We want to add a standard-size digital servo for people who build heavy RC trucks and walking robots. They need far more torque than an ordinary servo gives, but their trays and arms are already made. We sell only online, and most returns in this class are stripped gears, burnt-out units, water inside, or leads damaged in the parcel. Our returns bench should be able to open one, change the gears and close it again with hand tools.

The headline is 75 kg·cm (7.35 N·m) peak at 8.4 V, about 500° a second unloaded, and 180° of travel. It also has to hold 7.3 kg on a 25 mm arm indefinitely. Supply is 4.8 to 8.4 V through the usual three-pin JR plug, plus in the middle, which is good for 3 A continuous. It must drop into a 40.5 × 20.5 mm tray opening with M4 holes on 48 × 10 mm. The shaft sits in the middle of the width, 10 mm from the lead end of the body, with the 25-tooth spline, 5.94 mm across and 4 mm long, and an M3 arm screw. Keep it within 31 mm below the tray face and 20 mm above it, and under 105 g. Slop at the arm should stay under 1°. Expect mud, dust and splashes, but no diving.

We'll make about 10,000 a year. It's a premium product, so cost comes after torque and returns, but don't waste money. It should also stand out from the plain black boxes on a product page. The maker is a small precision machining and gear-cutting shop. Its finest gear hob is module 0.3, and final assembly is a few people at benches with hand presses.

**Design reasoning**

## What 7.35 N·m does inside a 20 mm case

On a 25 mm arm the peak is 7.35 / 0.025 = 294 N. The lasting load is 7.3 kg × 9.81 × 0.025 = 1.8 N·m, a quarter of the peak. That split runs through the design: the peak is a short event, and 1.8 N·m is what the servo must live with.

The tray fixes the body at 40 × 20 mm. With walls near 1.5 mm, no wheel or motor can be much over 17 mm across.

| Choice | Taken | Alternative | Why it loses |
|---|---|---|---|
| Motor | brushless, winding in the can | brushed | brushes wear, and the heat arises in the rotor, away from the case |
| Reduction | four meshes | three meshes of 8:54, module 0.3 | just fits at 16.8 mm, but the last tooth is 0.6 as thick as at module 0.5, so at equal face width root stress rises 1.7 times |
| Case | aluminium | moulded nylon | conducts about 0.3 W/m·K against 167, and must hold a loaded bearing in thin walls |
| Angle sensing | magnet and chip | potentiometer | has a wiper that wears |
| End of travel | firmware | stop pin | the rotor carries 0.14 J at full speed, which a hard stop would send through the teeth |

## A motor that stands beside the shaft

A 17 × 20 mm motor stands upright at the end away from the output, in a close bore that takes its heat into the case. At 3,000 rpm/V it turns at 25,200 rpm on 8.4 V. A reduction of 303 gives 83 rpm, or 500° a second.

At the peak, friction in the output's bushes adds 0.59 N·m. With an assumed train efficiency of 0.75, that needs (7.35 + 0.59) / (303 × 0.75) = 34.9 mN·m. At 3.18 mN·m/A that is 11 A. The lasting load needs at most 2.5 A, as friction helps to hold it, and that is inside the plug's 3 A. A stall can turn up to 8.4 × 11 = 92 W into heat, so firmware allows it for one second and then holds the current to 3 A rms. It eases off from 80 °C in the winding and stops at 100 °C.

## Four meshes on three axes

| Mesh | Teeth | Module | Wheel face |
|---|---|---|---|
| 1, at the motor | 8:50 | 0.3 | 1.1 mm |
| 2 | 13:45 | 0.3 | 1.5 mm |
| 3 | 8:35 | 0.4 | 2.7 mm |
| 4, at the output | 10:32 | 0.5 | 5 mm |

The train folds back and forth between the motor's axis and a centre axis 8.7 mm away, then steps 10.65 mm to the output. The first gear turns on a long pin of the third. The second is a bell that turns over a hood, and the hood carries its bush above the motor pinion. The output wheel is 16.83 mm across in a 17.1 mm room, so it cannot grow.

The last mesh pushes with 7.94 N·m / 7.25 mm base radius = 1,095 N. Tooth roots see an estimated 1,320 MPa at the peak, so the last two meshes are case-hardened. Their flanks reach an estimated 3,000 MPa at the peak and 1,450 MPa at 1.8 N·m. The first figure is beyond what such flanks bear repeatedly.

The third pinion's long pin carries about 550 N at its lower bush. It bends at 550 × 3.6 / 1.87 = 1,060 MPa, or up to 1,320 MPa with the notch at its root, so pin and pinion are one hardened piece, with a ground blend at the collar.

## Bronze on both sides of the output wheel

A 6 × 13 × 3.5 mm ball bearing would fit above the wheel, with another 15 mm below it. The mesh would put 519 N on the upper one, and the arm up to 389 N more. That is 908 N against a static rating of 440 N. A 15 mm bearing would leave only 0.65 mm of metal to the centre bush's seat.

So the output turns in phosphor bronze bushes, 6 × 9 × 3.5 mm above the wheel and 5 × 9 × 4 mm below. With their friction the mesh pushes harder, and the upper one carries 560 + 389 = 949 N, or 949 / (6 × 3.5) = 45 MPa. The lower one carries 440 N. At 1.8 N·m the upper one sees 222 N, or 11 MPa. At a friction of 0.15 the peak costs 0.15 × (949 × 3 + 440 × 2.5) = 592 N·mm.

Pressing closes their bores by up to 0.01 mm. A polished pin, pushed through afterwards, sizes them to at most 0.02 mm of play. Unlike a reamer, it passes the greased shaft seal without harm.

The spline's pitch is module 0.22, finer than the shop's finest hob. The output gear is therefore metal-injection moulded with its spline, and only the wheel is hobbed. At the spline's 5.17 mm root, round the M3 thread, 7.35 N·m gives 305 MPa in shear.

## Three case parts that keep water out

The gear room and joints are round-ended ovals, which leaves the corners free for four M2 × 30 screws. Each joint has a lip with 0.03 mm play a side and a 0.6 mm O-ring squeezed to 0.45. Small rings seal the screw heads, and one seals the shaft above its upper bush. A low boss gives that ring its room.

Six bright grooves wrap each end, 0.5 mm deep. They are there for the product page; their cooling is a small extra. The wall under them is 1.0 mm beside the motor, 0.95 mm at the lead end and 0.65 mm outside the screw holes.

## Pieces, materials and processes

| Piece | Material | Process | What it asks of the shape |
|---|---|---|---|
| Three case parts | 6061-T6 | milled, anodised | seats bored from the joint faces |
| Output gear | 8620 powder, the match of 16MnCr5 | metal-injection moulded, hobbed, case-hardened, ground | wheel cored on both faces |
| Second and third pinions | 16MnCr5 | turned, hobbed, case-hardened, ground | pins in one piece |
| Second and third wheels | 16MnCr5 | turned, broached, hobbed, case-hardened | through hole for the broach |
| First gear, motor pinion | 42CrMo4 | turned, broached, hobbed; pinions hardened through | rims too thin for a case |
| Four bushes | phosphor bronze | turned, reamed | thrust faces 0.1 to 0.2 mm proud |
| Two output bushes | phosphor bronze | turned, reamed, sized once pressed in | thrust faces flush, as the third wheel turns 0.15 mm away |
| Magnet spindle | brass C360 | turned | passes a 5 mm bush bore |
| Grommet | NBR | rubber moulded | parts along the lead |
| Insulator, board pad | PET, foam | die cut | flat outlines |
| Two boards | FR4 | reflowed | control board hangs on the motor's pins |

Bought in: motor, magnet, O-rings, screws, fuse, and the sensor and JR connectors. At 10,000 a year the milled case needs no casting tool. The output gear's mould earns its place through the spline.

## Lead and sensor wires

Three 1.2 mm cores leave through a grommet trapped between the bottom and middle cases. Its boot ends in a bell mouth, so the cores do not bend over an edge. Inside, three 0.6 mm wires run from the sensor board to a small plug. Their service loop lets them be connected while the motor is only just entered in its bore.

A fast 10 A fuse on the control board guards the lead. It carries the 11 A peak for its second, and at 20 A it opens within 5 s. By then the 0.33 mm² cores have warmed by at most 20² × 5 × 0.000019 / (0.33² × 0.00345) = 101 K, which their insulation bears that briefly. A bridge shorted across a battery draws more and opens it sooner.

## Assembly and the returns bench

1. Press the bushes into the middle case, size the output's with the polished pin, and screw in the sensor board.
2. On the bench, solder the motor, control board and lead. Add the bottom cover, plug in the sensor, slide the group home and screw the motor to the deck.
3. Slide the first gear under the hood. Drop in the second, the output and the third.
4. Push on the top cover, with its shaft seal and bushes already in and the output's bush sized, and tighten the four case screws. Calibrate neutral and end points.

Both output journals are up to 0.02 mm under their bushes' bores. For a repair, four screws come out and the cover and gears come off by hand.

## Check against the brief

- **75 kg·cm peak:** the motor and ratio only just reach it by calculation, on the assumed 0.75. Torque is to be measured, and the ratio or current limit raised if it falls short. It is missed as a load within ratings. The output's bushes carry it at 45 MPa, but the pins' bushes see 114 MPa, hardly under the 120 MPa or so that hard phosphor bronze bears at rest, and need more length or a stronger bronze. The last flanks are overstressed. It is a one-second peak, and frequent stalls will shorten life. The last two meshes need wider faces, to be worked out within the 2 mm left above the tray face and 3 mm below. Even all 5 mm would only bring the flanks to 3,000 × √(7.7 / 12.7) = 2,340 MPa, and that under an even load. So the number of peaks that flanks, tooth roots and long pin last has to be worked out, and the buyer asked whether it is enough or the peak may be lower. How evenly the third pinion loads them as it bends has to be worked out too.
- **7.3 kg at 25 mm, lasting:** current suffices, at 2.5 of 3 A, and so do the bushes: the pins' see 114 × 1.8 / 7.94 = 26 MPa, and phosphor bronze bears about 40 MPa in motion. The flanks' estimated 1,450 MPa is too near the 1,500 MPa or so that they bear for good, so the wider faces must relieve them. Winding temperature is to be tested.
- **500° a second:** 500 by calculation before friction; to be tested.
- **180° travel:** met, with its ends set by firmware. There is no stop and no brake, so an unpowered shaft can be forced past its range. How the firmware then brings it back has to be worked out.
- **4.8 to 8.4 V, JR plug:** 2.5 A lasting is within 3 A. The peak, 11 A, is over it for one second. The 10 A fuse opens if the bridge shorts across a battery, but a supply that limits itself to between 3 and 20 A may not open it, and the plug or lead could then overheat. The board needs a cut-off that also opens on a lasting current over 3 A, to be tested.
- **Slop under 1°:** about 0.9° estimated. Of that, the 0.02 mm of play in the output's bushes makes 0.02 / 7.25 + 0.02 / 25 rad, or 0.2°. To be tested.
- **Shaft, spline and M3 screw:** met, in the middle of the width and 10 mm from the lead end, with 25 teeth, 5.94 mm across and 4 mm long, tapped M3.
- **Tray:** missed for the M4 heads, and the fit is to be tested. The 40 × 20 mm body fits and the holes lie on 48 × 10 mm, but the rubber boot stands out 6.3 mm and must be tipped in first, and an M4 head lands on the 0.3 mm ramp at the ear's root, which must be cut back round the holes.
- **31 mm below, 20 mm above:** met, with 28 and 18 mm.
- **Under 105 g:** about 90 g estimated with the narrow faces. Wider faces and a taller case add to it; to be weighed.
- **Mud and splash, parcel damage to the lead:** to be tested.
- **Gear change with hand tools:** met for the four gears above the deck, though a new output gear needs neutral calibrated again. Missed for the motor's pinion, which is bonded to a soldered-in motor. So the bench stocks that motor with its pinion, board and lead as one spare, which two screws and the sensor plug release once the case is open, and calibrates it after fitting.
- **Hob limit and bench assembly:** the hob limit is met, as nothing hobbed is under module 0.3. The press fits' forces have to be worked out against the hand presses.
- **Looks:** the bright grooves answer this; the brand must judge.
- **Cost:** not costed.

The model that follows still has the narrow faces, the pins' overloaded bushes, the ramps under the M4 heads and no cut-off beyond the fuse, and these hold up its release.

design.py (build123d, millimetres) builds the pieces and their assembly, and ends with product, the parts list, where each made piece names the folder of its shop programs. Its other words: bodies: what moves as one, the first standing still; joins: how the copies of a body hold; joints: a tree, each at 0 in the pose drawn; couples: gears, screws, belts and cables; cables: drawn only; order: each copy with the way it comes from, and how far; show: about six seconds of the product at work; yearly: how many are made in a year; spec: the ratings, loads, sizes and flows of such a product; drives: what moves each axis; tools: tool points with their payload. Part 1 of 2:

FILE: design.py
"""Standard-size brushless digital servo, 75 kg cm at 8.4 V.

The servo's own frame: x along the case toward the lead, y across it, z up from the bottom cover.
"""

import math
from collections import namedtuple

from build123d import *


# Case
BODY_L, BODY_W, CORNER_R = 40, 20, 1.5
BOTTOM_H, MIDDLE_H, TOP_H = 5.6, 22.4, 13
SEAM_BREAK, EDGE_BREAK, LEAD_IN = 0.15, 0.3, 0.3
SLOPE_L, SLOPE_H, END_CHAMFER = 4.7, 3.7, 1.6
BOSS_STEPS = ((16.5, 0.5), (14, 1))  # diameter and height round the shaft
# Ears for the standard servo tray: M4 on 48 x 10
EAR_SPAN, EAR_T, EAR_R = 54, 2.2, 2
EAR_ROOT_L, EAR_ROOT_T = 1.8, 2.5
EAR_PITCH, EAR_HOLE, EAR_SLOT = (48, 10), 4.2, 2.4
# Cooling grooves; lengths from the lowest up
GROOVE_W, GROOVE_PITCH, GROOVE_FIRST = 1.5, 3.5, 2.5
GROOVE_DEPTH, GROOVE_RUN_OUT_R = 0.5, 4
GROOVES_MOTOR_END = (12.6, 10.8, 9, 7.2, 5.4, 3.6)
GROOVES_LEAD_END = (3.6, 5.4, 7.2, 10, 10.8, 12.6)
# Case screws, JIS B1111 M2 x 30
SCREW_PITCH, SCREW_D, SCREW_L, SCREW_HEAD = (35.5, 15.5), 2, 30, (3.5, 1.3)
SCREW_CLEAR, SCREW_TAP_DRILL = 2.2, 1.6
CASE_THREAD_L, CASE_DRILL_L = 4.6, 5.8
RECESS_R, RECESS_DEPTH = 2.25, 1.5
SCREW_SEAL_CORD, SCREW_GLAND_D, SCREW_GLAND_DEPTH = 0.4, 3, 0.3
# Both case joints: an oval lip in an oval room, with an O-ring stretched round the lip
ROOM_R, LIP_R, LIP_INNER_R, LIP_H = 8.55, 8.52, 7.8, 1.1
SEAL_BORE, SEAL_CORD, REBATE_R, REBATE_DEPTH = 28.5, 0.6, 9.3, 0.45

# Gear train, 303:1; shift, topping and the thinning of each tooth are parts of the module
Gear = namedtuple("Gear", "module teeth shift topped pressure thinning", defaults=(0, 20, 0.05))
MOTOR_PINION, FIRST_WHEEL = Gear(0.3, 8, 0.6, 0.2), Gear(0.3, 50, -0.6)  # module 0.3 is the finest hob
FIRST_PINION, SECOND_WHEEL = Gear(0.3, 13, 0.8, 0.2), Gear(0.3, 45, -0.8)
SECOND_PINION, THIRD_WHEEL = Gear(0.4, 8, 0.42, 0.12, 25, 0.04), Gear(0.4, 35, -0.17, 0.03, 25, 0.04)
THIRD_PINION, OUTPUT_WHEEL = Gear(0.5, 10, 0.45, 0.1, 25, 0.025), Gear(0.5, 32, -0.14, 0.03, 25, 0.025)
FIRST_FACE, SECOND_FACE, THIRD_FACE, OUTPUT_FACE = 1.1, 1.5, 2.7, 5
MOTOR_PINION_L, FIRST_PINION_L = 1.5, 2.8
FIRST_STUB_D, SECOND_STUB_D, THIRD_STUB_D = 4.3, 3.6, 5.4  # teeth turned down to a spline for the wheel
FIRST_PILOT_D, SECOND_PILOT_D, THIRD_PILOT_D = 3.8, 2.8, 4.5  # the wheels' ribs clear the pinions' roots
HUB_D, BELL_D, BELL_DEPTH, BELL_H, BELL_NECK_D = 9, 7, 3.15, 4.4, 6.5
PRESS, BOND_PLAY, END_PLAY, WHEEL_GAP, FACE_GAP = 0.02, 0.03, 0.05, 0.2, 0.15
# The second and third pinions are cut on their pins, which turn in bronze bushes; the first gear turns on the third's long pin
Bush = namedtuple("Bush", "bore outside length flange tight", defaults=(0, PRESS))
PIN_BUSH, LOWER_CENTRE_BUSH, UPPER_CENTRE_BUSH = Bush(2, 3.5, 2), Bush(2.7, 4.2, 2.2, 5.4), Bush(3.5, 5, 2.8, tight=0.03)
BUSH_PROUD, BUSH_FLANGE_T, BUSH_BREAK = 0.1, 0.2, 0.15
PIN_PLAY = 0.03  # off the pins; pressing a bush in takes up to half of it
COLLAR_D, COLLAR_L, PIN_FILLET = 3.6, 0.1, 0.2  # the third pinion's thrust face on the first
BLEND_R, BLEND_ANGLE, FIRST_MOUTH_L = 0.6, 30, 0.45  # the long pin flares into its fillet
FIRST_FLANK_PRESS = 0  # the first wheel grips its thin pinion by the ground tips alone, and drives by the flanks
FIRST_BORE = LOWER_CENTRE_BUSH.bore + PRESS  # too small to grind, so reamed over by what the quench and the wheel close it

# Axes
OUTPUT_X = 10
LAST_CENTRES, FIRST_CENTRES = 10.65, 8.7
CENTRE_X = OUTPUT_X - LAST_CENTRES
MOTOR_X = CENTRE_X - FIRST_CENTRES

# Output: the 25-tooth servo spline, 5.94 across, tapped M3
SPLINE, SPLINE_D, SPLINE_L = Gear(0.22, 25, 0.5, 0.5, 30), 5.94, 4
HORN_THREAD_D, HORN_THREAD_L, HORN_TAP_DRILL, HORN_DRILL_L = 3, 6, 2.5, 7.5
WEB_D, WEB_DEPTH, WEB_FILLET = 11.5, 1.2, 0.5  # the wheel is cored on both faces
UPPER_OUTPUT_BUSH, LOWER_OUTPUT_BUSH = Bush(6, 9, 3.5), Bush(5, 9, 4)  # one on each side of the wheel
FLOAT = 0.1  # between the bushes' thrust faces, so that nothing is clamped endwise
OUTPUT_PLAY = 0.02  # the most; the bushes are sized with a polished pin once they are pressed in
UPPER_JOURNAL_D, LOWER_JOURNAL_D = UPPER_OUTPUT_BUSH.bore - OUTPUT_PLAY, LOWER_OUTPUT_BUSH.bore - OUTPUT_PLAY
UPPER_SHOULDER_D, LOWER_SHOULDER_D = 6.5, 5.8  # as large as the third and first wheels allow
SHAFT_SEAL_BORE, SHAFT_SEAL_CORD, GLAND_D, GLAND_L, SHAFT_HOLE = 5.9, 0.6, 6.95, 0.75, 6.2
SEAL_LEAD_ANGLE, GLAND_LEAD_L, JOURNAL_LEAD_L = 30, 0.15, 0.35  # the shaft seal's lead-ins
# The magnet's brass spindle is bonded into the output gear, and lifts out with it through the lower bush
MAGNET_D, MAGNET_T, MAGNET_SEAT_D = 4, 1.5, 4.05
SPINDLE_HOLE, SPINDLE_HOLE_L, SPINDLE_STEM_L, SPINDLE_HEAD_D, SPINDLE_HEAD_L = 2.5, 3.5, 3, 4.9, 3.1

# Motor
MOTOR_D, MOTOR_L, MOTOR_PLAY, MOTOR_NOSE = 17, 20, 0.02, (3.8, 0.8)
MOTOR_SHAFT_D, MOTOR_SHAFT_L = 1.5, 3.7
PINION_BORE, PINION_FLAT = 1.2, 0.45  # the pinion's D-shaped hole, and its flat from the axis
ROTOR_D, ROTOR_L, AIR_GAP = 8, 13, 0.2
MOTOR_SCREW_D, MOTOR_SCREW_L, MOTOR_SCREW_HEAD = 1.6, 4, (3.2, 1.3)
MOTOR_SCREW_Y, MOTOR_SCREW_CLEAR, MOTOR_THREAD_L = 5.2, 1.8, 2.5
PHASE_PINS, PHASE_PIN_D, PHASE_HOLE = ((6, -4.4), (6, 0), (6, 4.4)), 1, 1.3
HALL_PINS, HALL_PIN_D, HALL_HOLE = tuple((-4.9, 1.27 * k) for k in range(-3, 3)), 0.45, 0.65  # the first is the winding's thermistor
MOTOR_STAND_OFF, MOTOR_PIN_L, PIN_SHOULDER = 0.4, 1.7, 0.2

# Middle case, heights from its lower joint face
MOTOR_SEAT, DECK_TOP, SHELF, BAY_TOP = 18.4, 20.5, 10.5, 15.6
BAY_X, BAY_R, SHELF_X, CHANNEL_W, LIP_ROOM_DEPTH = 0.3, 3.1, 7.4, 6.8, 1.3
HOOD_D, HOOD_H, HOOD_BORE, WINDOW_R, WINDOW_H = 6.4, 4.5, 4, 5, 2
SENSOR_SCREW_Y, SENSOR_SCREW_L, SENSOR_SCREW_HEAD = 5.6, 4, (4, 1.6)
SENSOR_THREAD_L, SENSOR_DRILL_L = 3.8, 4.6
# Top cover, depths from its joint face
ROOM_DEPTH, CEILING, CEILING_X, CEILING_R = 8.3, 9.4, (-17, 17.8), 7.8
# Bottom cover; at the motor end the motor's can takes the place of the lip
FLOOR_T, MOTOR_RELIEF_D, MOTOR_RELIEF_Z, LIP_END_X = 1, 17.2, 3.6, -5.5
INSULATOR_T, INSULATOR_PLAY = 0.2, 0.3
PAD, PAD_X = (3, 8, 2), 14.5  # foam under the control board's free end, drawn before it is squeezed by 30%

# Grommet; sizes across the case and in height
LEAD_Z, GROMMET_FLANGE, GROMMET_FLANGE_T, GROMMET_R = 4.4, (7, 5.5), 1, 0.5
BOOT_ROOT, BOOT_TIP, BOOT_L = (6, 4.6), (5.6, 4), 5.3
NECK, NOTCH_W, NOTCH_Z = (6.3, 2.8), 5.6, 3.1  # the notch squeezes the neck by 11% both ways, onto the cores
KEEPER, KEEPER_X = (7.2, 3.6), 16.1
BELL_MOUTH, BELL_MOUTH_L, RIBBON_WEB = (4.6, 2.6), 2.2, 0.4
WIRE_D, SENSOR_WIRE_D = 1.2, 0.6

# Boards
BOARD_T, BOARD_R, BOARD_END_X = 1, 7.5, 15.8
LEAD_PADS, LEAD_HOLE = ((11.8, -2.3), (11.8, 0), (11.8, 2.3)), 1.3
SENSOR_BOARD_R, SENSOR_BOARD_X = 8.25, (-4.6, 6.2)
SENSOR_PADS, SIGNAL_HOLE = ((4.9, -1.5), (4.9, 0), (4.9, 1.5)), 0.6
FUSE, FUSE_AT = (6.1, 2.7, 2.7), (5, -3)  # on the control board, in the bay beside the motor
# The sensor's lead: a JST SH plug and socket, three ways at 1.0, and a service loop in the bay
SH_AT, SH_PITCH, SH_SOCKET, SH_FLOOR_T = (9, 4.65), 1, (5, 2.9, 4.25), 1.3
SH_PLUG, SH_PLUG_HEAD, SH_KEY = (4, 1.9), (5, 2.8, 2), (1, 0.5)
LOOP_R, LOOP_BEND_R = 3.3, 2

# JR servo plug: three sockets at 2.54 for 0.64 square pins
PLUG, PLUG_PITCH, PLUG_MOUTH, PLUG_FRONT_T = (13, 8, 2.6), 2.54, 0.9, 0.7
PLUG_AT, PLUG_HEADING = (48.6, 40.7), -62
CHANNEL, SOCKET, SOCKET_L, CONTACT_L, CRIMP_L = 1.7, 1.6, 4.5, 11, 3.5
LATCH_L, LATCH_W, LATCH_BARB = 4, 1.1, 0.35

# Heights in the servo's frame
TOP_Z = BOTTOM_H + MIDDLE_H
DECK_Z, MOTOR_Z, SHELF_Z = BOTTOM_H + DECK_TOP, BOTTOM_H + MOTOR_SEAT, BOTTOM_H + SHELF
BOARD_Z = MOTOR_Z - MOTOR_L - MOTOR_STAND_OFF - BOARD_T
CENTRE_BUSH_Z, HOOD_BUSH_Z, COVER_BUSH_Z = DECK_Z + BUSH_FLANGE_T, DECK_Z + HOOD_H + BUSH_PROUD, TOP_Z + CEILING - BUSH_PROUD  # thrust faces
FIRST_Z = CENTRE_BUSH_Z + END_PLAY
SECOND_Z = FIRST_Z + FIRST_FACE + FACE_GAP
OUTPUT_Z = FIRST_Z + FIRST_PINION_L + END_PLAY + COLLAR_L
TRAIN_TOP = COVER_BUSH_Z - END_PLAY
SECOND_PINION_L, THIRD_PINION_L = TRAIN_TOP - SECOND_Z - BELL_DEPTH, TRAIN_TOP - OUTPUT_Z
SECOND_STUB_L = SECOND_PINION_L - THIRD_FACE - WHEEL_GAP
# The pinions' pins, at the stub end and at the other: diameter and length
SECOND_PINS = ((PIN_BUSH.bore - PIN_PLAY, PIN_BUSH.length - FACE_GAP),) * 2
THIRD_PINS = ((UPPER_CENTRE_BUSH.bore - PIN_PLAY, UPPER_CENTRE_BUSH.length - FACE_GAP),
              (LOWER_CENTRE_BUSH.bore - PIN_PLAY, OUTPUT_Z - CENTRE_BUSH_Z + LOWER_CENTRE_BUSH.length - END_PLAY))
CENTRE_SEAT_DEPTH = LOWER_CENTRE_BUSH.length + BUSH_PROUD
BOSS_TOP = TOP_H + BOSS_STEPS[-1][1]
GLAND_FROM = CEILING + UPPER_OUTPUT_BUSH.length
# Along the output gear, from the underside of its wheel
OUTPUT_L = TOP_Z + BOSS_TOP + SPLINE_L - OUTPUT_Z
JOURNAL_FROM = TOP_Z + CEILING - FLOAT / 2 - OUTPUT_Z
JOURNAL_TO = OUTPUT_L - SPLINE_L - JOURNAL_LEAD_L
TAIL_SHOULDER = DECK_Z + FLOAT / 2 - OUTPUT_Z
TAIL_END = DECK_Z - LOWER_OUTPUT_BUSH.length - FLOAT - OUTPUT_Z
SPINDLE_Z = OUTPUT_Z + TAIL_END - SPINDLE_HEAD_L

UP = (Align.CENTER, Align.CENTER, Align.MIN)
DOWN = (Align.CENTER, Align.CENTER, Align.MAX)


def level(z):
    return Plane.XY.offset(z)


def oval(radius, x0=None, x1=None):
    """A round-ended outline from x0 to x1; without them its ends are struck from the output axis and its mirror."""
    x0, x1 = -OUTPUT_X - radius if x0 is None else x0, OUTPUT_X + radius if x1 is None else x1
    with BuildSketch() as outline:
        with Locations(((x0 + x1) / 2, 0)):
            SlotOverall(x1 - x0, 2 * radius)
    return outline.sketch


def lower_oval(radius):
    """The lower joint's outline, struck from the motor's axis and the output's."""
    return oval(radius, x0=MOTOR_X - radius)


def rim(part, z, radius):
    """The round edges of that radius at height z."""
    return [e for e in part.edges().filter_by(GeomType.CIRCLE) if abs(e.radius - radius) < 1e-4 and abs(e.arc_center.Z - z) < 1e-4]


def polar(radius, angle):
    return radius * math.cos(angle), radius * math.sin(angle)


def flare(length, angle):
    """How much a cone of that length and slope grows on a side."""
    return length * math.tan(math.radians(angle))


def tip_diameter(gear):
    return gear.module * (gear.teeth + 2 + 2 * gear.shift - 2 * gear.topped)


def root_diameter(gear):
    return gear.module * (gear.teeth - 2.5 + 2 * gear.shift)


def half_tooth(gear, radius):
    """Half the angle that an involute tooth takes up at that radius."""
    pressure = math.radians(gear.pressure)
    roll = math.acos(min(1, gear.module * gear.teeth / 2 * math.cos(pressure) / radius))
    at_pitch = (math.pi / 2 + 2 * gear.shift * math.tan(pressure) - gear.thinning) / gear.teeth
    return at_pitch + math.tan(pressure) - pressure - math.tan(roll) + roll


def toothed(gear, outside=None, inside=None, tight=0):
    """A gear's outline with a tooth on +x, between the diameters outside and inside, each tooth thinner by tight."""
    tip, root = (outside or tip_diameter(gear)) / 2, (inside or root_diameter(gear)) / 2
    base = gear.module * gear.teeth / 2 * math.cos(math.radians(gear.pressure))
    start = max(root, base)
    radii = [start + (tip - start) * (k / 4) ** 1.5 for k in range(5)]
    flank = [(r, half_tooth(gear, r) - tight / 2 / r) for r in radii]
    rising, falling = ([polar(r, side * a) for r, a in flank] for side in (-1, 1))
    feet = [polar(0.9 * root, side * flank[0][1]) for side in (1, -1)]
    with BuildSketch(mode=Mode.PRIVATE) as tooth:
        with BuildLine():
            Spline(rising)
            ThreePointArc(rising[-1], (tip, 0), falling[-1])
            Spline(falling)
            Polyline(falling[0], *feet, rising[0])
        make_face()
    with BuildSketch() as outline:
        Circle(root)
        with PolarLocations(0, gear.teeth):
            add(tooth.sketch)
    return outline.sketch


def bay_outline():
    """The room for the electronics, between the motor's bore and the lead end."""
    with BuildSketch() as outline:
        with Locations((BAY_X, 0)):
            Rectangle(OUTPUT_X - BAY_X, 2 * ROOM_R, align=(Align.MIN, Align.CENTER))
        fillet(outline.vertices().group_by(Axis.X)[0], BAY_R)
        with Locations((OUTPUT_X, 0)):
            Circle(ROOM_R)
    return outline.sketch


def upper_bay_outline():
    """What is left of that room between and beside the two shelves of the sensor board."""
    with BuildSketch() as outline:
        with Locations(((BAY_X + SHELF_X) / 2, 0)):
            RectangleRounded(SHELF_X - BAY_X, 2 * ROOM_R, BAY_R)
        with Locations((OUTPUT_X, 0)):
            SlotOverall(2 * (ROOM_R - LEAD_IN), CHANNEL_W)
    return outline.sketch


def full_depth_from(length):
    """How far from the middle of the case a groove of that length reaches its depth."""
    return BODY_L / 2 - length + math.sqrt(GROOVE_RUN_OUT_R**2 - (GROOVE_RUN_OUT_R - GROOVE_DEPTH) ** 2)


def groove_outline(length, end):
    """What one groove takes off the +x (end = 1) or -x end of the case; it runs out in the cutter's arc."""
    last = end * full_depth_from(length)
    with BuildSketch() as outline:
        with Locations((last, 0)):
            Rectangle(BODY_L, BODY_W + 2, align=(Align.MIN if end > 0 else Align.MAX, Align.CENTER))
        RectangleRounded(BODY_L - 2 * GROOVE_DEPTH, BODY_W - 2 * GROOVE_DEPTH, CORNER_R - GROOVE_DEPTH, mode=Mode.SUBTRACT)
        with Locations(*[(last, side * (BODY_W / 2 - GROOVE_DEPTH + GROOVE_RUN_OUT_R)) for side in (-1, 1)]):
            Circle(GROOVE_RUN_OUT_R)
    return outline.sketch


def recess_outline():
    """The four open corners that take the screw heads."""
    with BuildSketch() as outline:
        with GridLocations(SCREW_PITCH[0] + 2 * RECESS_R, SCREW_PITCH[1] + 2 * RECESS_R, 2, 2):
            RectangleRounded(4 * RECESS_R, 4 * RECESS_R, RECESS_R)
    return outline.sketch


def make_top_cover():
    with BuildPart() as cover:
        with BuildSketch():
            RectangleRounded(BODY_L, BODY_W, CORNER_R)
        extrude(amount=TOP_H)
        with BuildSketch(Plane.XZ):
            Polygon((-BODY_L / 2, TOP_H), (-BODY_L / 2, TOP_H - SLOPE_H), (SLOPE_L - BODY_L / 2, TOP_H), align=None)
            Polygon((BODY_L / 2, TOP_H), (BODY_L / 2 - END_CHAMFER, TOP_H), (BODY_L / 2, TOP_H - END_CHAMFER), align=None)
        extrude(amount=BODY_W, both=True, mode=Mode.SUBTRACT)
        with Locations((OUTPUT_X, 0, TOP_H)):
            for diameter, height in BOSS_STEPS:
                Cylinder(diameter / 2, height, align=UP)
        # Ears
        with BuildSketch():
            RectangleRounded(EAR_SPAN, BODY_W, EAR_R)
            with GridLocations(*EAR_PITCH, 2, 2):
                Circle(EAR_HOLE / 2, mode=Mode.SUBTRACT)
            with GridLocations(EAR_SPAN, EAR_PITCH[1], 2, 2):
                Rectangle(EAR_SPAN - EAR_PITCH[0], EAR_SLOT, mode=Mode.SUBTRACT)
        extrude(amount=EAR_T)
        with BuildSketch(Plane.XZ.shift_origin((0, 0, EAR_T))):
            ramp = EAR_ROOT_T - EAR_T
            Trapezoid(BODY_L + 2 * (EAR_ROOT_L + ramp), ramp, 45, align=(Align.CENTER, Align.MIN))
        extrude(amount=BODY_W / 2, both=True)
        # Gear room and seal rebate
        extrude(oval(ROOM_R), ROOM_DEPTH, mode=Mode.SUBTRACT)
        extrude(oval(CEILING_R, *CEILING_X), CEILING, mode=Mode.SUBTRACT)
        extrude(oval(REBATE_R), REBATE_DEPTH, mode=Mode.SUBTRACT)
        # Seats of the output's bush, the shaft seal and the pin bushes
        with Locations((OUTPUT_X, 0)):
            Cylinder(UPPER_OUTPUT_BUSH.outside / 2, GLAND_FROM, align=UP, mode=Mode.SUBTRACT)
            Cylinder(GLAND_D / 2, GLAND_FROM + GLAND_L, align=UP, mode=Mode.SUBTRACT)
            Cylinder(SHAFT_HOLE / 2, BOSS_TOP, align=UP, mode=Mode.SUBTRACT)
        for x, bush in ((CENTRE_X, UPPER_CENTRE_BUSH), (MOTOR_X, PIN_BUSH)):
            with Locations((x, 0)):
                Cylinder(bush.outside / 2, CEILING + bush.length - BUSH_PROUD, align=UP, mode=Mode.SUBTRACT)
        chamfer([edge for d in (UPPER_OUTPUT_BUSH.outside, UPPER_CENTRE_BUSH.outside, PIN_BUSH.outside) for edge in rim(cover, CEILING, d / 2)], LEAD_IN)
        with Locations((OUTPUT_X, 0, GLAND_FROM)):
            Cone(GLAND_D / 2 + flare(GLAND_LEAD_L, SEAL_LEAD_ANGLE), GLAND_D / 2, GLAND_LEAD_L, align=UP, mode=Mode.SUBTRACT)
        with GridLocations(*SCREW_PITCH, 2, 2):
            Cylinder(SCREW_D / 2, CASE_THREAD_L, align=UP, mode=Mode.SUBTRACT)
            Cylinder(SCREW_TAP_DRILL / 2, CASE_DRILL_L, align=UP, mode=Mode.SUBTRACT)
    return cover.part


def make_middle_case():
    with BuildPart() as case:
        with BuildSketch():
            RectangleRounded(BODY_L, BODY_W, CORNER_R)
        extrude(amount=MIDDLE_H)
        chamfer(case.edges().filter_by(Plane.XY), SEAM_BREAK)
        for end, lengths in ((-1, GROOVES_MOTOR_END), (1, GROOVES_LEAD_END)):
            for k, length in enumerate(lengths):
                extrude(level(GROOVE_FIRST + k * GROOVE_PITCH) * groove_outline(length, end), GROOVE_W / 2, both=True, mode=Mode.SUBTRACT)
        # Gear deck: lip, hood over the motor pinion, seats of the bushes
        extrude(level(MIDDLE_H) * oval(LIP_R), LIP_H)
        chamfer(case.edges().group_by(Axis.Z)[-1], LEAD_IN)
        extrude(level(DECK_TOP) * oval(LIP_INNER_R), MIDDLE_H, mode=Mode.SUBTRACT)
        with Locations((MOTOR_X, 0, DECK_TOP)):
            Cylinder(HOOD_D / 2, HOOD_H, align=UP)
        with Locations((MOTOR_X + WINDOW_R, 0, DECK_TOP)):
            Cylinder(WINDOW_R, WINDOW_H, align=UP, mode=Mode.SUBTRACT)
        with Locations((OUTPUT_X, 0, DECK_TOP)):
            Cylinder(LOWER_OUTPUT_BUSH.outside / 2, LOWER_OUTPUT_BUSH.length, align=DOWN, mode=Mode.SUBTRACT)
        with Locations((CENTRE_X, 0, DECK_TOP)):
            Cylinder(LOWER_CENTRE_BUSH.outside / 2, CENTRE_SEAT_DEPTH, align=DOWN, mode=Mode.SUBTRACT)
        with Locations((MOTOR_X, 0, DECK_TOP + HOOD_H)):
            Cylinder(PIN_BUSH.outside / 2, PIN_BUSH.length - BUSH_PROUD, align=DOWN, mode=Mode.SUBTRACT)
        chamfer(rim(case, DECK_TOP, LOWER_OUTPUT_BUSH.outside / 2) + rim(case, DECK_TOP, LOWER_CENTRE_BUSH.outside / 2) + rim(case, DECK_TOP + HOOD_H, PIN_BUSH.outside / 2), LEAD_IN)
        # From below: seal rebate, motor bore, electronics bay
        extrude(lower_oval(REBATE_R), REBATE_DEPTH, mode=Mode.SUBTRACT)
        extrude(lower_oval(ROOM_R), LIP_ROOM_DEPTH, mode=Mode.SUBTRACT)
        extrude(bay_outline(), SHELF, mode=Mode.SUBTRACT)
        extrude(upper_bay_outline(), BAY_TOP, mode=Mode.SUBTRACT)
        with Locations((MOTOR_X, 0)):
            Cylinder(MOTOR_D / 2, MOTOR_SEAT, align=UP, mode=Mode.SUBTRACT)
            Cylinder(HOOD_BORE / 2, DECK_TOP + WINDOW_H, align=UP, mode=Mode.SUBTRACT)
            with GridLocations(0, 2 * MOTOR_SCREW_Y, 1, 2):
                Cylinder(MOTOR_SCREW_CLEAR / 2, DECK_TOP, align=UP, mode=Mode.SUBTRACT)
        with Locations((OUTPUT_X, 0)):
            Cylinder(SHAFT_HOLE / 2, DECK_TOP, align=UP, mode=Mode.SUBTRACT)
            with GridLocations(0, 2 * SENSOR_SCREW_Y, 1, 2):
                Cylinder(SCREW_D / 2, SHELF + SENSOR_THREAD_L, align=UP, mode=Mode.SUBTRACT)
                Cylinder(SCREW_TAP_DRILL / 2, SHELF + SENSOR_DRILL_L, align=UP, mode=Mode.SUBTRACT)
        with GridLocations(*SCREW_PITCH, 2, 2):
            Cylinder(SCREW_CLEAR / 2, MIDDLE_H, align=UP, mode=Mode.SUBTRACT)
    return case.part


def make_bottom_cover():
    with BuildPart() as cover:
        with BuildSketch():
            RectangleRounded(BODY_L, BODY_W, CORNER_R)
        extrude(amount=BOTTOM_H)
        chamfer(cover.edges().group_by(Axis.Z)[0], EDGE_BREAK)
        extrude(recess_outline(), RECESS_DEPTH, mode=Mode.SUBTRACT)
        # Lip and board room
        extrude(level(BOTTOM_H) * oval(LIP_R), LIP_H)
        chamfer(cover.edges().group_by(Axis.Z)[-1], LEAD_IN)
        extrude(level(FLOOR_T) * oval(LIP_INNER_R), BOTTOM_H + LIP_H, mode=Mode.SUBTRACT)
        # Room for the motor, notch for the grommet
        with Locations((LIP_END_X, 0, BOTTOM_H)):
            Box(BODY_L, BODY_W, LIP_H, align=(Align.MAX, Align.CENTER, Align.MIN), mode=Mode.SUBTRACT)
        with Locations((MOTOR_X, 0, BOTTOM_H)):
            Cylinder(MOTOR_RELIEF_D / 2, BOTTOM_H - MOTOR_RELIEF_Z, align=DOWN, mode=Mode.SUBTRACT)
        with Locations((BODY_L / 2, 0, NOTCH_Z)):
            Box(BODY_L / 4, NOTCH_W, BOTTOM_H, align=UP, mode=Mode.SUBTRACT)
        with GridLocations(*SCREW_PITCH, 2, 2):
            Cylinder(SCREW_CLEAR / 2, BOTTOM_H, align=UP, mode=Mode.SUBTRACT)
            Cylinder(SCREW_GLAND_D / 2, RECESS_DEPTH + SCREW_GLAND_DEPTH, align=UP, mode=Mode.SUBTRACT)
    return cover.part


def tooth_gaps(gear):
    """What the hob takes out of a blank."""
    with BuildSketch() as gaps:
        Circle(tip_diameter(gear) / 2 + 1)
        add(toothed(gear, tip_diameter(gear) + gear.module / 10), mode=Mode.SUBTRACT)
    return gaps.sketch


def make_output_gear():
    with BuildPart() as gear:
        Cylinder(tip_diameter(OUTPUT_WHEEL) / 2, OUTPUT_FACE, align=UP)
        with Locations((0, 0, 0), (0, 0, OUTPUT_FACE)):
            Cylinder(WEB_D / 2, 2 * WEB_DEPTH, mode=Mode.SUBTRACT)
        # The shaft, and the tail for the lower bush
        with Locations((0, 0, WEB_DEPTH)):
            for diameter, end in ((UPPER_SHOULDER_D, JOURNAL_FROM), (UPPER_JOURNAL_D, JOURNAL_TO), (SPLINE_D, OUTPUT_L)):
                Cylinder(diameter / 2, end - WEB_DEPTH, align=UP)
            for diameter, end in ((LOWER_SHOULDER_D, TAIL_SHOULDER), (LOWER_JOURNAL_D, TAIL_END)):
                Cylinder(diameter / 2, WEB_DEPTH - end, align=DOWN)
        with Locations((0, 0, OUTPUT_L)):
            CounterSinkHole(HORN_THREAD_D / 2, HORN_THREAD_D / 2 + 0.1, HORN_THREAD_L, 90)
            Cylinder(HORN_TAP_DRILL / 2, HORN_DRILL_L, align=DOWN, mode=Mode.SUBTRACT)
        with Locations((0, 0, TAIL_END)):
            Cylinder(SPINDLE_HOLE / 2, SPINDLE_HOLE_L, align=UP, mode=Mode.SUBTRACT)
        floors = ((WEB_DEPTH, LOWER_SHOULDER_D), (OUTPUT_FACE - WEB_DEPTH, UPPER_SHOULDER_D))
        fillet([edge for z, shaft in floors for d in (shaft, WEB_D) for edge in rim(gear, z, d / 2)], WEB_FILLET)
        chamfer(rim(gear, TAIL_END, LOWER_JOURNAL_D / 2) + rim(gear, OUTPUT_L, SPLINE_D / 2), LEAD_IN)
        extrude(level(JOURNAL_TO) * tooth_gaps(SPLINE), OUTPUT_L - JOURNAL_TO, mode=Mode.SUBTRACT, clean=False)
        # The spline's gaps run out in a cone, which leads the shaft seal onto the journal
        with BuildSketch(Plane.XZ.shift_origin((0, 0, JOURNAL_TO))):
            inner, outer = root_diameter(SPLINE) / 2 - LEAD_IN, UPPER_JOURNAL_D / 2
            Polygon((inner, 0), (outer, 0), (outer - flare(JOURNAL_LEAD_L, SEAL_LEAD_ANGLE), JOURNAL_LEAD_L), (inner, JOURNAL_LEAD_L), align=None)
        revolve(axis=Axis.Z, clean=False)
        extrude(tooth_gaps(OUTPUT_WHEEL), OUTPUT_FACE, mode=Mode.SUBTRACT, clean=False)
    return gear.part


def stub_pinion(gear, length, stub_d, stub_l):
    """A pinion whose lower end is turned down to a stub spline."""
    with BuildPart() as piece:
        extrude(toothed(gear), length)
        with BuildSketch():
            Circle(tip_diameter(gear))
            Circle((stub_d + PRESS) / 2, mode=Mode.SUBTRACT)
        extrude(amount=stub_l, mode=Mode.SUBTRACT)
    return piece.part


def gear_pins(length, pins):
    """The pins at both ends of a pinion of that length, each with its lead-in."""
    (stub_pin_d, stub_pin_l), (pin_d, pin_l) = pins
    with BuildPart() as shaft:
        Cylinder(stub_pin_d / 2, stub_pin_l, align=DOWN)
        Cylinder(pin_d / 2, length + pin_l, align=UP)
        ends = shaft.edges().filter_by(GeomType.CIRCLE).group_by(Axis.Z)
        chamfer(ends[0] + ends[-1], BUSH_BREAK)
    return shaft.part


def pin_blend(stock=0):
    """Radius, and height over the collar, at which the long pin's blend begins, meets the fillet and ends; stock lies on all of it."""
    angle, pin_r = math.radians(BLEND_ANGLE), THIRD_PINS[1][0] / 2
    across, along = polar(BLEND_R - PIN_FILLET, angle)
    x, z = pin_r + BLEND_R - across, PIN_FILLET  # the fillet's centre
    inward, down = polar(PIN_FILLET - stock, angle)
    return (pin_r + stock, z + along), (x - inward, z - down), (x, stock)


def flat_wheel(gear, face, stub, stub_d, pilot_d, tight=PRESS):
    with BuildPart() as piece:
        extrude(toothed(gear), face)
        extrude(toothed(stub, stub_d, pilot_d, tight), face, mode=Mode.SUBTRACT)
    return piece.part


def make_first_pinion():
    teeth = stub_pinion(FIRST_PINION, FIRST_PINION_L, FIRST_STUB_D, FIRST_FACE)
    with BuildPart() as pinion:
        add(teeth)
        Hole(FIRST_BORE / 2)
        with Locations((0, 0, FIRST_PINION_L)):
            Cone(FIRST_BORE / 2, FIRST_BORE / 2 + flare(FIRST_MOUTH_L, BLEND_ANGLE), FIRST_MOUTH_L, align=DOWN, mode=Mode.SUBTRACT)
    return pinion.part


def make_second_pinion():
    teeth, pins = stub_pinion(SECOND_PINION, SECOND_PINION_L, SECOND_STUB_D, SECOND_STUB_L), gear_pins(SECOND_PINION_L, SECOND_PINS)
    with BuildPart() as pinion:
        add([teeth, pins])
    return pinion.part


def make_third_pinion():
    teeth, pins = stub_pinion(THIRD_PINION, THIRD_PINION_L, THIRD_STUB_D, THIRD_FACE), gear_pins(THIRD_PINION_L, THIRD_PINS)
    with BuildPart() as pinion:
        add([teeth, pins])
        Cylinder(COLLAR_D / 2, THIRD_PINION_L + COLLAR_L, align=UP)
        with BuildSketch(Plane.XZ.shift_origin((0, 0, THIRD_PINION_L + COLLAR_L))):
            on_pin, between, on_collar = pin_blend()
            with BuildLine():
                RadiusArc(on_pin, between, -BLEND_R)
                RadiusArc(between, on_collar, -PIN_FILLET)
                Polyline(on_collar, (0, 0), (0, on_pin[1]), on_pin)
            make_face()
        revolve(axis=Axis.Z)
    return pinion.part


def make_first_wheel():
    return flat_wheel(FIRST_WHEEL, FIRST_FACE, FIRST_PINION, FIRST_STUB_D, FIRST_PILOT_D, FIRST_FLANK_PRESS)


def make_third_wheel():
    return flat_wheel(THIRD_WHEEL, THIRD_FACE, THIRD_PINION, THIRD_STUB_D, THIRD_PILOT_D)


def make_second_wheel():
    """A bell that turns over the hood of the motor pinion."""
    with BuildPart() as wheel:
        Cylinder(BELL_NECK_D / 2, BELL_DEPTH + SECOND_STUB_L, align=UP)
        chamfer(wheel.edges().group_by(Axis.Z)[-1], LEAD_IN)
        Cylinder(HUB_D / 2, BELL_H, align=UP)
        Cylinder(tip_diameter(SECOND_WHEEL) / 2, SECOND_FACE, align=UP)
        Cylinder(BELL_D / 2, BELL_DEPTH, align=UP, mode=Mode.SUBTRACT)
        extrude(level(BELL_DEPTH) * toothed(SECOND_PINION, SECOND_STUB_D, SECOND_PILOT_D, PRESS), SECOND_STUB_L, mode=Mode.SUBTRACT, clean=False)
        extrude(tooth_gaps(SECOND_WHEEL), SECOND_FACE, mode=Mode.SUBTRACT, clean=False)
    return wheel.part


def make_motor_pinion():
    with BuildPart() as piece:
        extrude(toothed(MOTOR_PINION), MOTOR_PINION_L)
        with BuildSketch():
            Circle(PINION_BORE / 2)
            with Locations((PINION_FLAT, 0)):
                Rectangle(PINION_BORE, PINION_BORE, align=(Align.MIN, Align.CENTER), mode=Mode.SUBTRACT)
        extrude(amount=MOTOR_PINION_L, mode=Mode.SUBTRACT)
    return piece.part


def make_bush(bush):
    """Its lead-in end is at z = 0, and its thrust face on top."""
    with BuildPart() as piece:
        Cylinder((bush.outside + bush.tight) / 2, bush.length, align=UP)
        chamfer(piece.edges().group_by(Axis.Z)[0], BUSH_BREAK)
        if bush.flange:
            with Locations((0, 0, bush.length)):
                Cylinder(bush.flange / 2, BUSH_FLANGE_T, align=DOWN)
        Hole(bush.bore / 2)
        chamfer(rim(piece, bush.length, bush.bore / 2), BUSH_BREAK)
    return piece.part


def make_pin_bush():
    return make_bush(PIN_BUSH)


def make_lower_centre_bush():
    return make_bush(LOWER_CENTRE_BUSH)


def make_upper_centre_bush():
    return make_bush(UPPER_CENTRE_BUSH)


def make_upper_output_bush():
    return make_bush(UPPER_OUTPUT_BUSH)


def make_lower_output_bush():
    return make_bush(LOWER_OUTPUT_BUSH)


def make_magnet_spindle():
    with BuildPart() as spindle:
        Cylinder(SPINDLE_HEAD_D / 2, SPINDLE_HEAD_L, align=UP)
        Cylinder((SPINDLE_HOLE - BOND_PLAY) / 2, SPINDLE_HEAD_L + SPINDLE_STEM_L, align=UP)
        chamfer(spindle.edges().group_by(Axis.Z)[-1], LEAD_IN)
        Cylinder(MAGNET_SEAT_D / 2, MAGNET_T, align=UP, mode=Mode.SUBTRACT)
    return spindle.part


def lead_way():
    """The grommet's passage, in the form of the three-core ribbon, with a bell mouth."""
    tip = GROMMET_FLANGE_T + BOOT_L
    with BuildPart() as way:
        for x, size in ((tip - BELL_MOUTH_L, (3 * WIRE_D, WIRE_D)), (tip, BELL_MOUTH)):
            with BuildSketch(Plane.YZ.offset(x)):
                SlotOverall(*size)
        loft(ruled=True)
        with BuildSketch(Plane.YZ.offset(tip - BELL_MOUTH_L)):
            Rectangle(2 * WIRE_D, RIBBON_WEB)
            with GridLocations(WIRE_D, 0, 3, 1):
                Circle(WIRE_D / 2)
        extrude(amount=KEEPER_X - BODY_L / 2 - tip + BELL_MOUTH_L)
    return way.part


def grommet_body():
    """The grommet without its passage; x = 0 is the case's end face."""
    inner = KEEPER_X - BODY_L / 2
    with BuildPart() as grommet:
        # The keeper lies against the round end wall inside
        with BuildSketch():
            with Locations((inner, 0)):
                Rectangle(-inner, KEEPER[0], align=(Align.MIN, Align.CENTER))
            with Locations((OUTPUT_X - BODY_L / 2, 0)):
                Circle(LIP_INNER_R, mode=Mode.INTERSECT)
        extrude(amount=KEEPER[1] / 2, both=True)
        # A tongue closes the lip across the notch, and backs the case seal there
        with BuildSketch():
            with Locations((inner, 0)):
                Rectangle(-inner, NOTCH_W, align=(Align.MIN, Align.CENTER))
            with Locations((OUTPUT_X - BODY_L / 2, 0)):
                Circle(LIP_R, mode=Mode.INTERSECT)
        extrude(amount=KEEPER[1] / 2)
        with BuildSketch(Plane.YZ):
            Rectangle(*NECK)
        extrude(amount=inner)
        with BuildSketch(Plane.YZ):
            RectangleRounded(*GROMMET_FLANGE, GROMMET_R)
        extrude(amount=GROMMET_FLANGE_T)
        for x, size in ((GROMMET_FLANGE_T, BOOT_ROOT), (GROMMET_FLANGE_T + BOOT_L, BOOT_TIP)):
            with BuildSketch(Plane.YZ.offset(x)):
                SlotOverall(*size)
        loft(ruled=True)
    return grommet.part


def make_grommet():
    body, way = grommet_body(), lead_way()
    with BuildPart() as grommet:
        add(body)
        add(way, mode=Mode.SUBTRACT)
    return grommet.part


def make_insulator():
    with BuildPart() as sheet:
        extrude(oval(LIP_INNER_R - INSULATOR_PLAY), INSULATOR_T)
    return sheet.part


def make_board_pad():
    with BuildPart() as pad:
        with BuildSketch():
            RectangleRounded(*PAD[:2], GROMMET_R)
        extrude(amount=PAD[2])
    return pad.part


def make_control_board():
    with BuildPart() as board:
        extrude(oval(BOARD_R), BOARD_T)
        split(bisect_by=Plane.YZ.offset(BOARD_END_X), keep=Keep.BOTTOM)
        for x0, places, hole in ((MOTOR_X, PHASE_PINS, PHASE_HOLE), (MOTOR_X, HALL_PINS, HALL_HOLE), (0, LEAD_PADS, LEAD_HOLE)):
            with Locations(*[(x0 + x, y) for x, y in places]):
                Hole(hole / 2)
    return board.part


def make_sensor_board():
    with BuildPart() as board:
        with BuildSketch():
            Circle(SENSOR_BOARD_R)
            with Locations((sum(SENSOR_BOARD_X) / 2, 0)):
                Rectangle(SENSOR_BOARD_X[1] - SENSOR_BOARD_X[0], BODY_W, mode=Mode.INTERSECT)
            with GridLocations(0, 2 * SENSOR_SCREW_Y, 1, 2):
                Circle(SCREW_CLEAR / 2, mode=Mode.SUBTRACT)
            with Locations(*SENSOR_PADS):
                Circle(SIGNAL_HOLE / 2, mode=Mode.SUBTRACT)
        extrude(amount=BOARD_T)
    return board.part


def make_fuse():
    with BuildPart() as fuse:
        Box(*FUSE, align=UP)
    return fuse.part


def sh_outline(tight=0):
    """The plug's nose with its key, which lets it into the socket one way only."""
    with BuildSketch() as outline:
        Rectangle(SH_PLUG[0] + tight, SH_PLUG[1])
        with Locations((0, SH_PLUG[1] / 2)):
            Rectangle(*SH_KEY, align=(Align.CENTER, Align.MIN))
    return outline.sketch


def make_sensor_socket():
    with BuildPart() as socket:
        Box(*SH_SOCKET, align=UP)
        extrude(level(SH_FLOOR_T) * sh_outline(), SH_SOCKET[2], mode=Mode.SUBTRACT)
    return socket.part


def make_sensor_plug():
    """Its head stands on z = 0, on the socket's rim."""
    with BuildPart() as plug:
        Box(*SH_PLUG_HEAD, align=UP)
        extrude(sh_outline(2 * PRESS), SH_SOCKET[2] - SH_FLOOR_T, dir=(0, 0, -1))
        with GridLocations(SH_PITCH, 0, 3, 1):
            Cylinder(SENSOR_WIRE_D / 2, SH_PLUG_HEAD[2], align=UP, mode=Mode.SUBTRACT)
    return plug.part


def make_motor_stator():
    """Can, winding and Hall board, with the mounting face on z = 0."""
    with BuildPart() as stator:
        Cylinder((MOTOR_D - MOTOR_PLAY) / 2, MOTOR_L, align=DOWN)
        chamfer(stator.edges().filter_by(GeomType.CIRCLE), LEAD_IN)
        Cylinder(MOTOR_NOSE[0] / 2, MOTOR_NOSE[1], align=UP)
        with Locations((0, 0, -MOTOR_L / 2)):
            Cylinder(ROTOR_D / 2 + AIR_GAP, ROTOR_L + 2 * AIR_GAP, mode=Mode.SUBTRACT)
        Hole((MOTOR_SHAFT_D + MOTOR_PLAY) / 2)
        with GridLocations(0, 2 * MOTOR_SCREW_Y, 1, 2):
            Cylinder(MOTOR_SCREW_D / 2, MOTOR_THREAD_L, align=DOWN, mode=Mode.SUBTRACT)
        with Locations(*[(x, y, -MOTOR_L) for x, y in PHASE_PINS]):
            Cylinder(PHASE_PIN_D / 2 + PIN_SHOULDER, MOTOR_STAND_OFF, align=DOWN)
            Cylinder(PHASE_PIN_D / 2, MOTOR_PIN_L, align=DOWN)
        with Locations(*[(x, y, -MOTOR_L) for x, y in HALL_PINS]):
            Cylinder(HALL_PIN_D / 2 + PIN_SHOULDER, MOTOR_STAND_OFF, align=DOWN)
            Cylinder(HALL_PIN_D / 2, MOTOR_PIN_L, align=DOWN)
    return stator.part


def make_motor_rotor():
    """The shaft ends in a shoulder and a flatted seat for the pinion."""
    shoulder = MOTOR_SHAFT_L - MOTOR_PINION_L
    with BuildPart() as rotor:
        with Locations((0, 0, shoulder)):
            Cylinder(MOTOR_SHAFT_D / 2, shoulder + MOTOR_L - LEAD_IN, align=DOWN)
        Cylinder((PINION_BORE - BOND_PLAY) / 2, MOTOR_SHAFT_L, align=UP)
        chamfer(rotor.edges().group_by(Axis.Z)[-1], BUSH_BREAK)
        with Locations((PINION_FLAT - BOND_PLAY / 2, 0, shoulder)):
            Box(PINION_BORE, PINION_BORE, MOTOR_PINION_L, align=(Align.MIN, Align.CENTER, Align.MIN), mode=Mode.SUBTRACT)
        with Locations((0, 0, -MOTOR_L / 2)):
            Cylinder(ROTOR_D / 2, ROTOR_L)
    return rotor.part


def make_magnet():
    with BuildPart() as magnet:
        Cylinder(MAGNET_D / 2, MAGNET_T, align=UP)
    return magnet.part


def make_o_ring(bore, cord):
    with BuildPart() as seal:
        Torus((bore + cord) / 2, cord / 2)
    return seal.part


def make_case_seal(outline):
    """An O-ring as it lies stretched round a joint's lip."""
    path = outline(LIP_R + SEAL_CORD / 2).wire()
    with BuildPart() as seal:
        with BuildSketch(Plane(path @ 0, z_dir=path % 0)):
            Circle(SEAL_CORD / 2)
        sweep(path=path)
    return seal.part


def make_screw(diameter, length, head):
    """A pan head screw with a cross recess."""
    across, high = head
    with BuildPart() as screw:
        Cylinder(across / 2, high, align=UP)
        fillet(screw.edges().group_by(Axis.Z)[-1], high / 2)
        Cylinder(diameter / 2, length, align=DOWN)
        chamfer(screw.edges().group_by(Axis.Z)[0], diameter / 10)
        for plane in (Plane.XZ, Plane.YZ):
            with BuildSketch(plane):
                Polygon((-0.3 * across, high), (-0.1 * across, high / 4), (0.1 * across, high / 4), (0.3 * across, high), align=None)
            extrude(amount=diameter / 8, both=True, mode=Mode.SUBTRACT)
    return screw.part


def make_plug_housing():
    """The mating face is at x = 0; a latch in the underside catches behind each socket."""
    length, width, height = PLUG
    behind = -PLUG_FRONT_T - SOCKET_L - END_PLAY
    with BuildPart() as housing:
        Box(length, width, height, align=(Align.MAX, Align.CENTER, Align.CENTER))
        with BuildSketch(Plane.YZ.offset(-PLUG_FRONT_T)):
            with GridLocations(PLUG_PITCH, 0, 3, 1):
                Rectangle(CHANNEL, CHANNEL)
        extrude(amount=-length, mode=Mode.SUBTRACT)
        with BuildSketch(Plane.YZ):
            with GridLocations(PLUG_PITCH, 0, 3, 1):
                Rectangle(CHANNEL, CHANNEL)
        extrude(amount=-(CHANNEL - PLUG_MOUTH) / 2, taper=45, mode=Mode.SUBTRACT)
        with GridLocations(0, PLUG_PITCH, 1, 3):
            Box(length, PLUG_MOUTH, PLUG_MOUTH, mode=Mode.SUBTRACT)
        with BuildSketch(level(-height / 2)):
            with Locations((behind - LATCH_L, 0)), GridLocations(0, PLUG_PITCH, 1, 3):
                Rectangle(LATCH_L + 1, CHANNEL, align=(Align.MIN, Align.CENTER))
                Rectangle(LATCH_L, LATCH_W, align=(Align.MIN, Align.CENTER), mode=Mode.SUBTRACT)
        extrude(amount=(height - CHANNEL) / 2, mode=Mode.SUBTRACT)
        with BuildSketch(*[Plane.XZ.offset(k * PLUG_PITCH) for k in (-1, 0, 1)]):
            Polygon((behind - 1.5, -CHANNEL / 2), (behind, -CHANNEL / 2), (behind, LATCH_BARB - CHANNEL / 2), align=None)
        extrude(amount=LATCH_W / 2, both=True)
    return housing.part


def make_plug_contact():
    """A box socket, a neck and a crimp barrel; the mouth is at x = 0."""
    with BuildPart() as contact:
        Box(SOCKET_L, SOCKET, SOCKET, align=(Align.MAX, Align.CENTER, Align.CENTER))
        Box(CONTACT_L - CRIMP_L, SOCKET / 2, SOCKET / 2, align=(Align.MAX, Align.CENTER, Align.CENTER))
        Box(2 * (SOCKET_L - 0.5), SOCKET - 0.4, SOCKET - 0.4, mode=Mode.SUBTRACT)
        with BuildSketch(Plane.YZ.offset(-CONTACT_L)):
            Circle(SOCKET / 2)
        extrude(amount=CRIMP_L)
        with BuildSketch(Plane.YZ.offset(-CONTACT_L)):
            Circle(WIRE_D / 2)
        extrude(amount=CRIMP_L - 0.5, mode=Mode.SUBTRACT)
    return contact.part


def meshed(gear, turned, mate, toward):
    """The angle at which mate's teeth fall into the gaps of gear; toward is the way from gear to mate."""
    past = (toward - turned) * gear.teeth / 360
    return (toward + 180 - (0.5 - past) * 360 / mate.teeth) % 360


THIRD_TURN = meshed(OUTPUT_WHEEL, 0, THIRD_PINION, 180)
SECOND_TURN = meshed(THIRD_WHEEL, THIRD_TURN, SECOND_PINION, 180)
FIRST_TURN = meshed(SECOND_WHEEL, SECOND_TURN, FIRST_PINION, 0)
MOTOR_TURN = meshed(FIRST_WHEEL, FIRST_TURN, MOTOR_PINION, 180)

LYING = Location((0, 0, BODY_W / 2), (-90, 0, 0))
PLUG_PLACE = Location((*PLUG_AT, PLUG[2] / 2), (0, 0, PLUG_HEADING))
CORNERS = [(sx * SCREW_PITCH[0] / 2, sy * SCREW_PITCH[1] / 2) for sx in (-1, 1) for sy in (-1, 1)]


def place(x, y, z, turn=0, over=False):
    """A place in the servo's frame; over turns the piece upside down."""
    return LYING * Pos(x, y, z) * Rot(0, 0, turn) * Rot(180 * over, 0, 0)


def spot(x, y, z):
    return list(place(x, y, z).position)

if __name__ == "__main__":
    bush, contact = make_pin_bush(), make_plug_contact()
    case_screw, screw_seal = make_screw(SCREW_D, SCREW_L, SCREW_HEAD), make_o_ring(SCREW_D, SCREW_SEAL_CORD)
    motor_screw = make_screw(MOTOR_SCREW_D, MOTOR_SCREW_L, MOTOR_SCREW_HEAD)
    sensor_screw = make_screw(SCREW_D, SENSOR_SCREW_L, SENSOR_SCREW_HEAD)
    assembly = Compound(children=[
        place(0, 0, BOTTOM_H) * make_middle_case(),  # Middle case-1
        place(0, 0, TOP_Z) * make_top_cover(),  # Top cover-1
        place(0, 0, 0) * make_bottom_cover(),  # Bottom cover-1
        place(OUTPUT_X, 0, OUTPUT_Z) * make_output_gear(),  # Output gear-1
        place(CENTRE_X, 0, TRAIN_TOP, THIRD_TURN, over=True) * make_third_pinion(),  # Third pinion-1
        place(CENTRE_X, 0, TRAIN_TOP - THIRD_FACE, THIRD_TURN) * make_third_wheel(),  # Third wheel-1
        place(MOTOR_X, 0, SECOND_Z + BELL_DEPTH, SECOND_TURN) * make_second_pinion(),  # Second pinion-1
        place(MOTOR_X, 0, SECOND_Z, SECOND_TURN) * make_second_wheel(),  # Second wheel-1
        place(CENTRE_X, 0, FIRST_Z, FIRST_TURN) * make_first_pinion(),  # First pinion-1
        place(CENTRE_X, 0, FIRST_Z, FIRST_TURN) * make_first_wheel(),  # First wheel-1
        place(MOTOR_X, 0, MOTOR_Z + MOTOR_SHAFT_L - MOTOR_PINION_L, MOTOR_TURN) * make_motor_pinion(),  # Motor pinion-1
        place(MOTOR_X, 0, MOTOR_Z) * make_motor_stator(),  # Motor stator-1
        place(MOTOR_X, 0, MOTOR_Z, MOTOR_TURN) * make_motor_rotor(),  # Motor rotor-1
        *[place(MOTOR_X, y, DECK_Z) * motor_screw for y in (-MOTOR_SCREW_Y, MOTOR_SCREW_Y)],  # Motor screw
        place(MOTOR_X, 0, HOOD_BUSH_Z - PIN_BUSH.length) * bush,  # Pin bush-1
        place(MOTOR_X, 0, COVER_BUSH_Z + PIN_BUSH.length, over=True) * bush,  # Pin bush-2
        place(CENTRE_X, 0, CENTRE_BUSH_Z - LOWER_CENTRE_BUSH.length) * make_lower_centre_bush(),  # Lower centre bush-1
        place(CENTRE_X, 0, COVER_BUSH_Z + UPPER_CENTRE_BUSH.length, over=True) * make_upper_centre_bush(),  # Upper centre bush-1
        place(OUTPUT_X, 0, DECK_Z - LOWER_OUTPUT_BUSH.length) * make_lower_output_bush(),  # Lower output bush-1
        place(OUTPUT_X, 0, TOP_Z + GLAND_FROM, over=True) * make_upper_output_bush(),  # Upper output bush-1
        place(OUTPUT_X, 0, TOP_Z + GLAND_FROM + GLAND_L - SHAFT_SEAL_CORD / 2) * make_o_ring(SHAFT_SEAL_BORE, SHAFT_SEAL_CORD),  # Shaft seal-1
        place(0, 0, TOP_Z + REBATE_DEPTH / 2) * make_case_seal(oval),  # Case seal-1
        place(0, 0, BOTTOM_H + REBATE_DEPTH / 2) * make_case_seal(lower_oval),  # Lower case seal-1
        place(OUTPUT_X, 0, SPINDLE_Z) * make_magnet_spindle(),  # Magnet spindle-1
        place(OUTPUT_X, 0, SPINDLE_Z) * make_magnet(),  # Magnet-1
        place(OUTPUT_X, 0, SHELF_Z - BOARD_T) * make_sensor_board(),  # Sensor board-1
        *[place(OUTPUT_X, y, SHELF_Z - BOARD_T, over=True) * sensor_screw for y in (-SENSOR_SCREW_Y, SENSOR_SCREW_Y)],  # Sensor screw
        place(0, 0, BOARD_Z) * make_control_board(),  # Control board-1
        place(*SH_AT, BOARD_Z + BOARD_T) * make_sensor_socket(),  # Sensor socket-1
        place(*FUSE_AT, BOARD_Z + BOARD_T) * make_fuse(),  # Fuse-1
        place(*SH_AT, BOARD_Z + BOARD_T + SH_SOCKET[2]) * make_sensor_plug(),  # Sensor plug-1
        place(PAD_X, 0, FLOOR_T + INSULATOR_T) * make_board_pad(),  # Board pad-1
        place(0, 0, FLOOR_T) * make_insulator(),  # Insulator-1
        place(BODY_L / 2, 0, LEAD_Z) * make_grommet(),  # Grommet-1
        *[place(x, y, RECESS_DEPTH + SCREW_GLAND_DEPTH / 2) * screw_seal for x, y in CORNERS],  # Screw seal
        *[place(x, y, RECESS_DEPTH, over=True) * case_screw for x, y in CORNERS],  # Case screw
        PLUG_PLACE * make_plug_housing(),  # Plug housing-1
        *[PLUG_PLACE * Pos(-PLUG_FRONT_T, k * PLUG_PITCH) * contact for k in (1, 0, -1)],  # Plug contact
    ])

LEAD_PATH = (
    (24.5, -3, 7.5, 15), (17.5, -13, 4.5, 5), (11, -20, 3, 0), (1, -27, 2, -15), (-14, -33, 1.8, -45), (-26, -32.5, 1.8, -30),
    (-34, -30, 1.8, -10), (-42, -20, 1.8, 5), (-46, -11.5, 1.8, 10), (-55.5, 0.5, 1.8, 15), (-57.5, 15.5, 1.8, 35),
    (-52, 33.5, 1.8, 80), (-42, 49, 1.8, 65), (-29.5, 66, 1.8, 65), (-16.5, 74.5, 1.8, 15), (0.5, 75.5, 1.8, 25),
    (19.5, 74, 1.8, 55), (26, 71.5, 1.8, 45), (36.5, 63, 1.4, 70),
)
BEND_R = 3.2 * WIRE_D  # the least that the cores bear at the grommet
ALONG, AXIS, BACK = [1, 0, 0], [0, 1, 0], [0, -1, 0]


def lead_core(side):
    """One core from its pad to its contact: side 1 is brown, 0 red, -1 orange."""
    mouth = BODY_L / 2 + GROMMET_FLANGE_T + BOOT_L - BELL_MOUTH_L
    across = -side * WIRE_D
    points = [
        (spot(*LEAD_PADS[1 - side], BOARD_Z + BOARD_T + WIRE_D / 2), ALONG),
        (spot(KEEPER_X, across, LEAD_Z), ALONG),
        (spot(mouth, across, LEAD_Z), ALONG),
        (spot(mouth + BEND_R, across, LEAD_Z - BEND_R), BACK),
    ]
    route = [Vector(points[-1][0]), *(Vector(p[:3]) for p in LEAD_PATH), (PLUG_PLACE * Pos(-PLUG[0], 0)).position]
    for before, here, after, (*_, lean) in zip(route, route[1:], route[2:], LEAD_PATH):
        way = ((here - before).normalized() + (after - here).normalized()).normalized()
        outward = Vector(-way.Y, way.X, 0).normalized()
        shift = outward * math.sin(math.radians(lean)) + way.cross(outward) * math.cos(math.radians(lean))
        points.append((list(here + shift * side * WIRE_D), list(way)))
    heading = [*polar(1, math.radians(PLUG_HEADING)), 0]
    for x in (-PLUG[0] - 1, -PLUG_FRONT_T - CONTACT_L + CRIMP_L - 0.5):
        points.append((list((PLUG_PLACE * Pos(x, side * PLUG_PITCH)).position), heading))
    return [["case", point, way] for point, way in points]


def sensor_wire(side):
    """One wire from the sensor board, three quarters round the service loop and down into the plug: side -1 is red, 0 white, 1 black."""
    x, y = SENSOR_PADS[side + 1]
    radius, centre_x = LOOP_R + side * SH_PITCH, SH_AT[0] - LOOP_R
    high, plug_top = SHELF_Z - BOARD_T - LOOP_BEND_R, BOARD_Z + BOARD_T + SH_SOCKET[2] + SH_PLUG_HEAD[2]
    drop = high - plug_top - LOOP_BEND_R
    points = [((OUTPUT_X + x, y, high + LOOP_BEND_R), (0, 0, -1)), ((OUTPUT_X + x - LOOP_BEND_R, y, high), (-1, 0, 0))]
    for quarter in range(4):
        across, along = polar(1, (quarter + 1) * math.pi / 2)
        points.append(((centre_x + radius * across, radius * along - LOOP_R, high - drop * quarter / 3), (-along, across, 0)))
    points += [((centre_x + radius, SH_AT[1] - LOOP_BEND_R, high - drop), (0, 1, 0)), ((centre_x + radius, SH_AT[1], plug_top), (0, 0, -1))]
    return [["case", spot(*point), list(Vector(spot(*way)) - LYING.position)] for point, way in points]


def gear_joint(name, x):
    return {"name": name, "type": "hinge", "on": "case", "moves": name, "at": spot(x, 0, TOP_Z), "axis": AXIS}


def put(*copies, way=AXIS, travel=30):
    return {"put": list(copies), "from": way, "travel": travel}


def copies(name, count):
    return [f"{name}-{k + 1}" for k in range(count)]


def thread(diameter, pitch, start, end, male=False):
    return {"male": male, "d": diameter, "pitch": pitch, "from": list(start), "to": list(end)}


def made(name, material, finish, **more):
    return {name: {"folder": name.lower().replace(" ", "_"), "material": material, "finish": finish, **more}}


TRAVEL, STALL_TORQUE, ARM_L, FIRST_GEAR_SLIDE = 90, 7.35, 25, 2.6
ALUMINIUM, BRASS, BRONZE = "aluminium 6061-T6", "brass C360", "phosphor bronze"
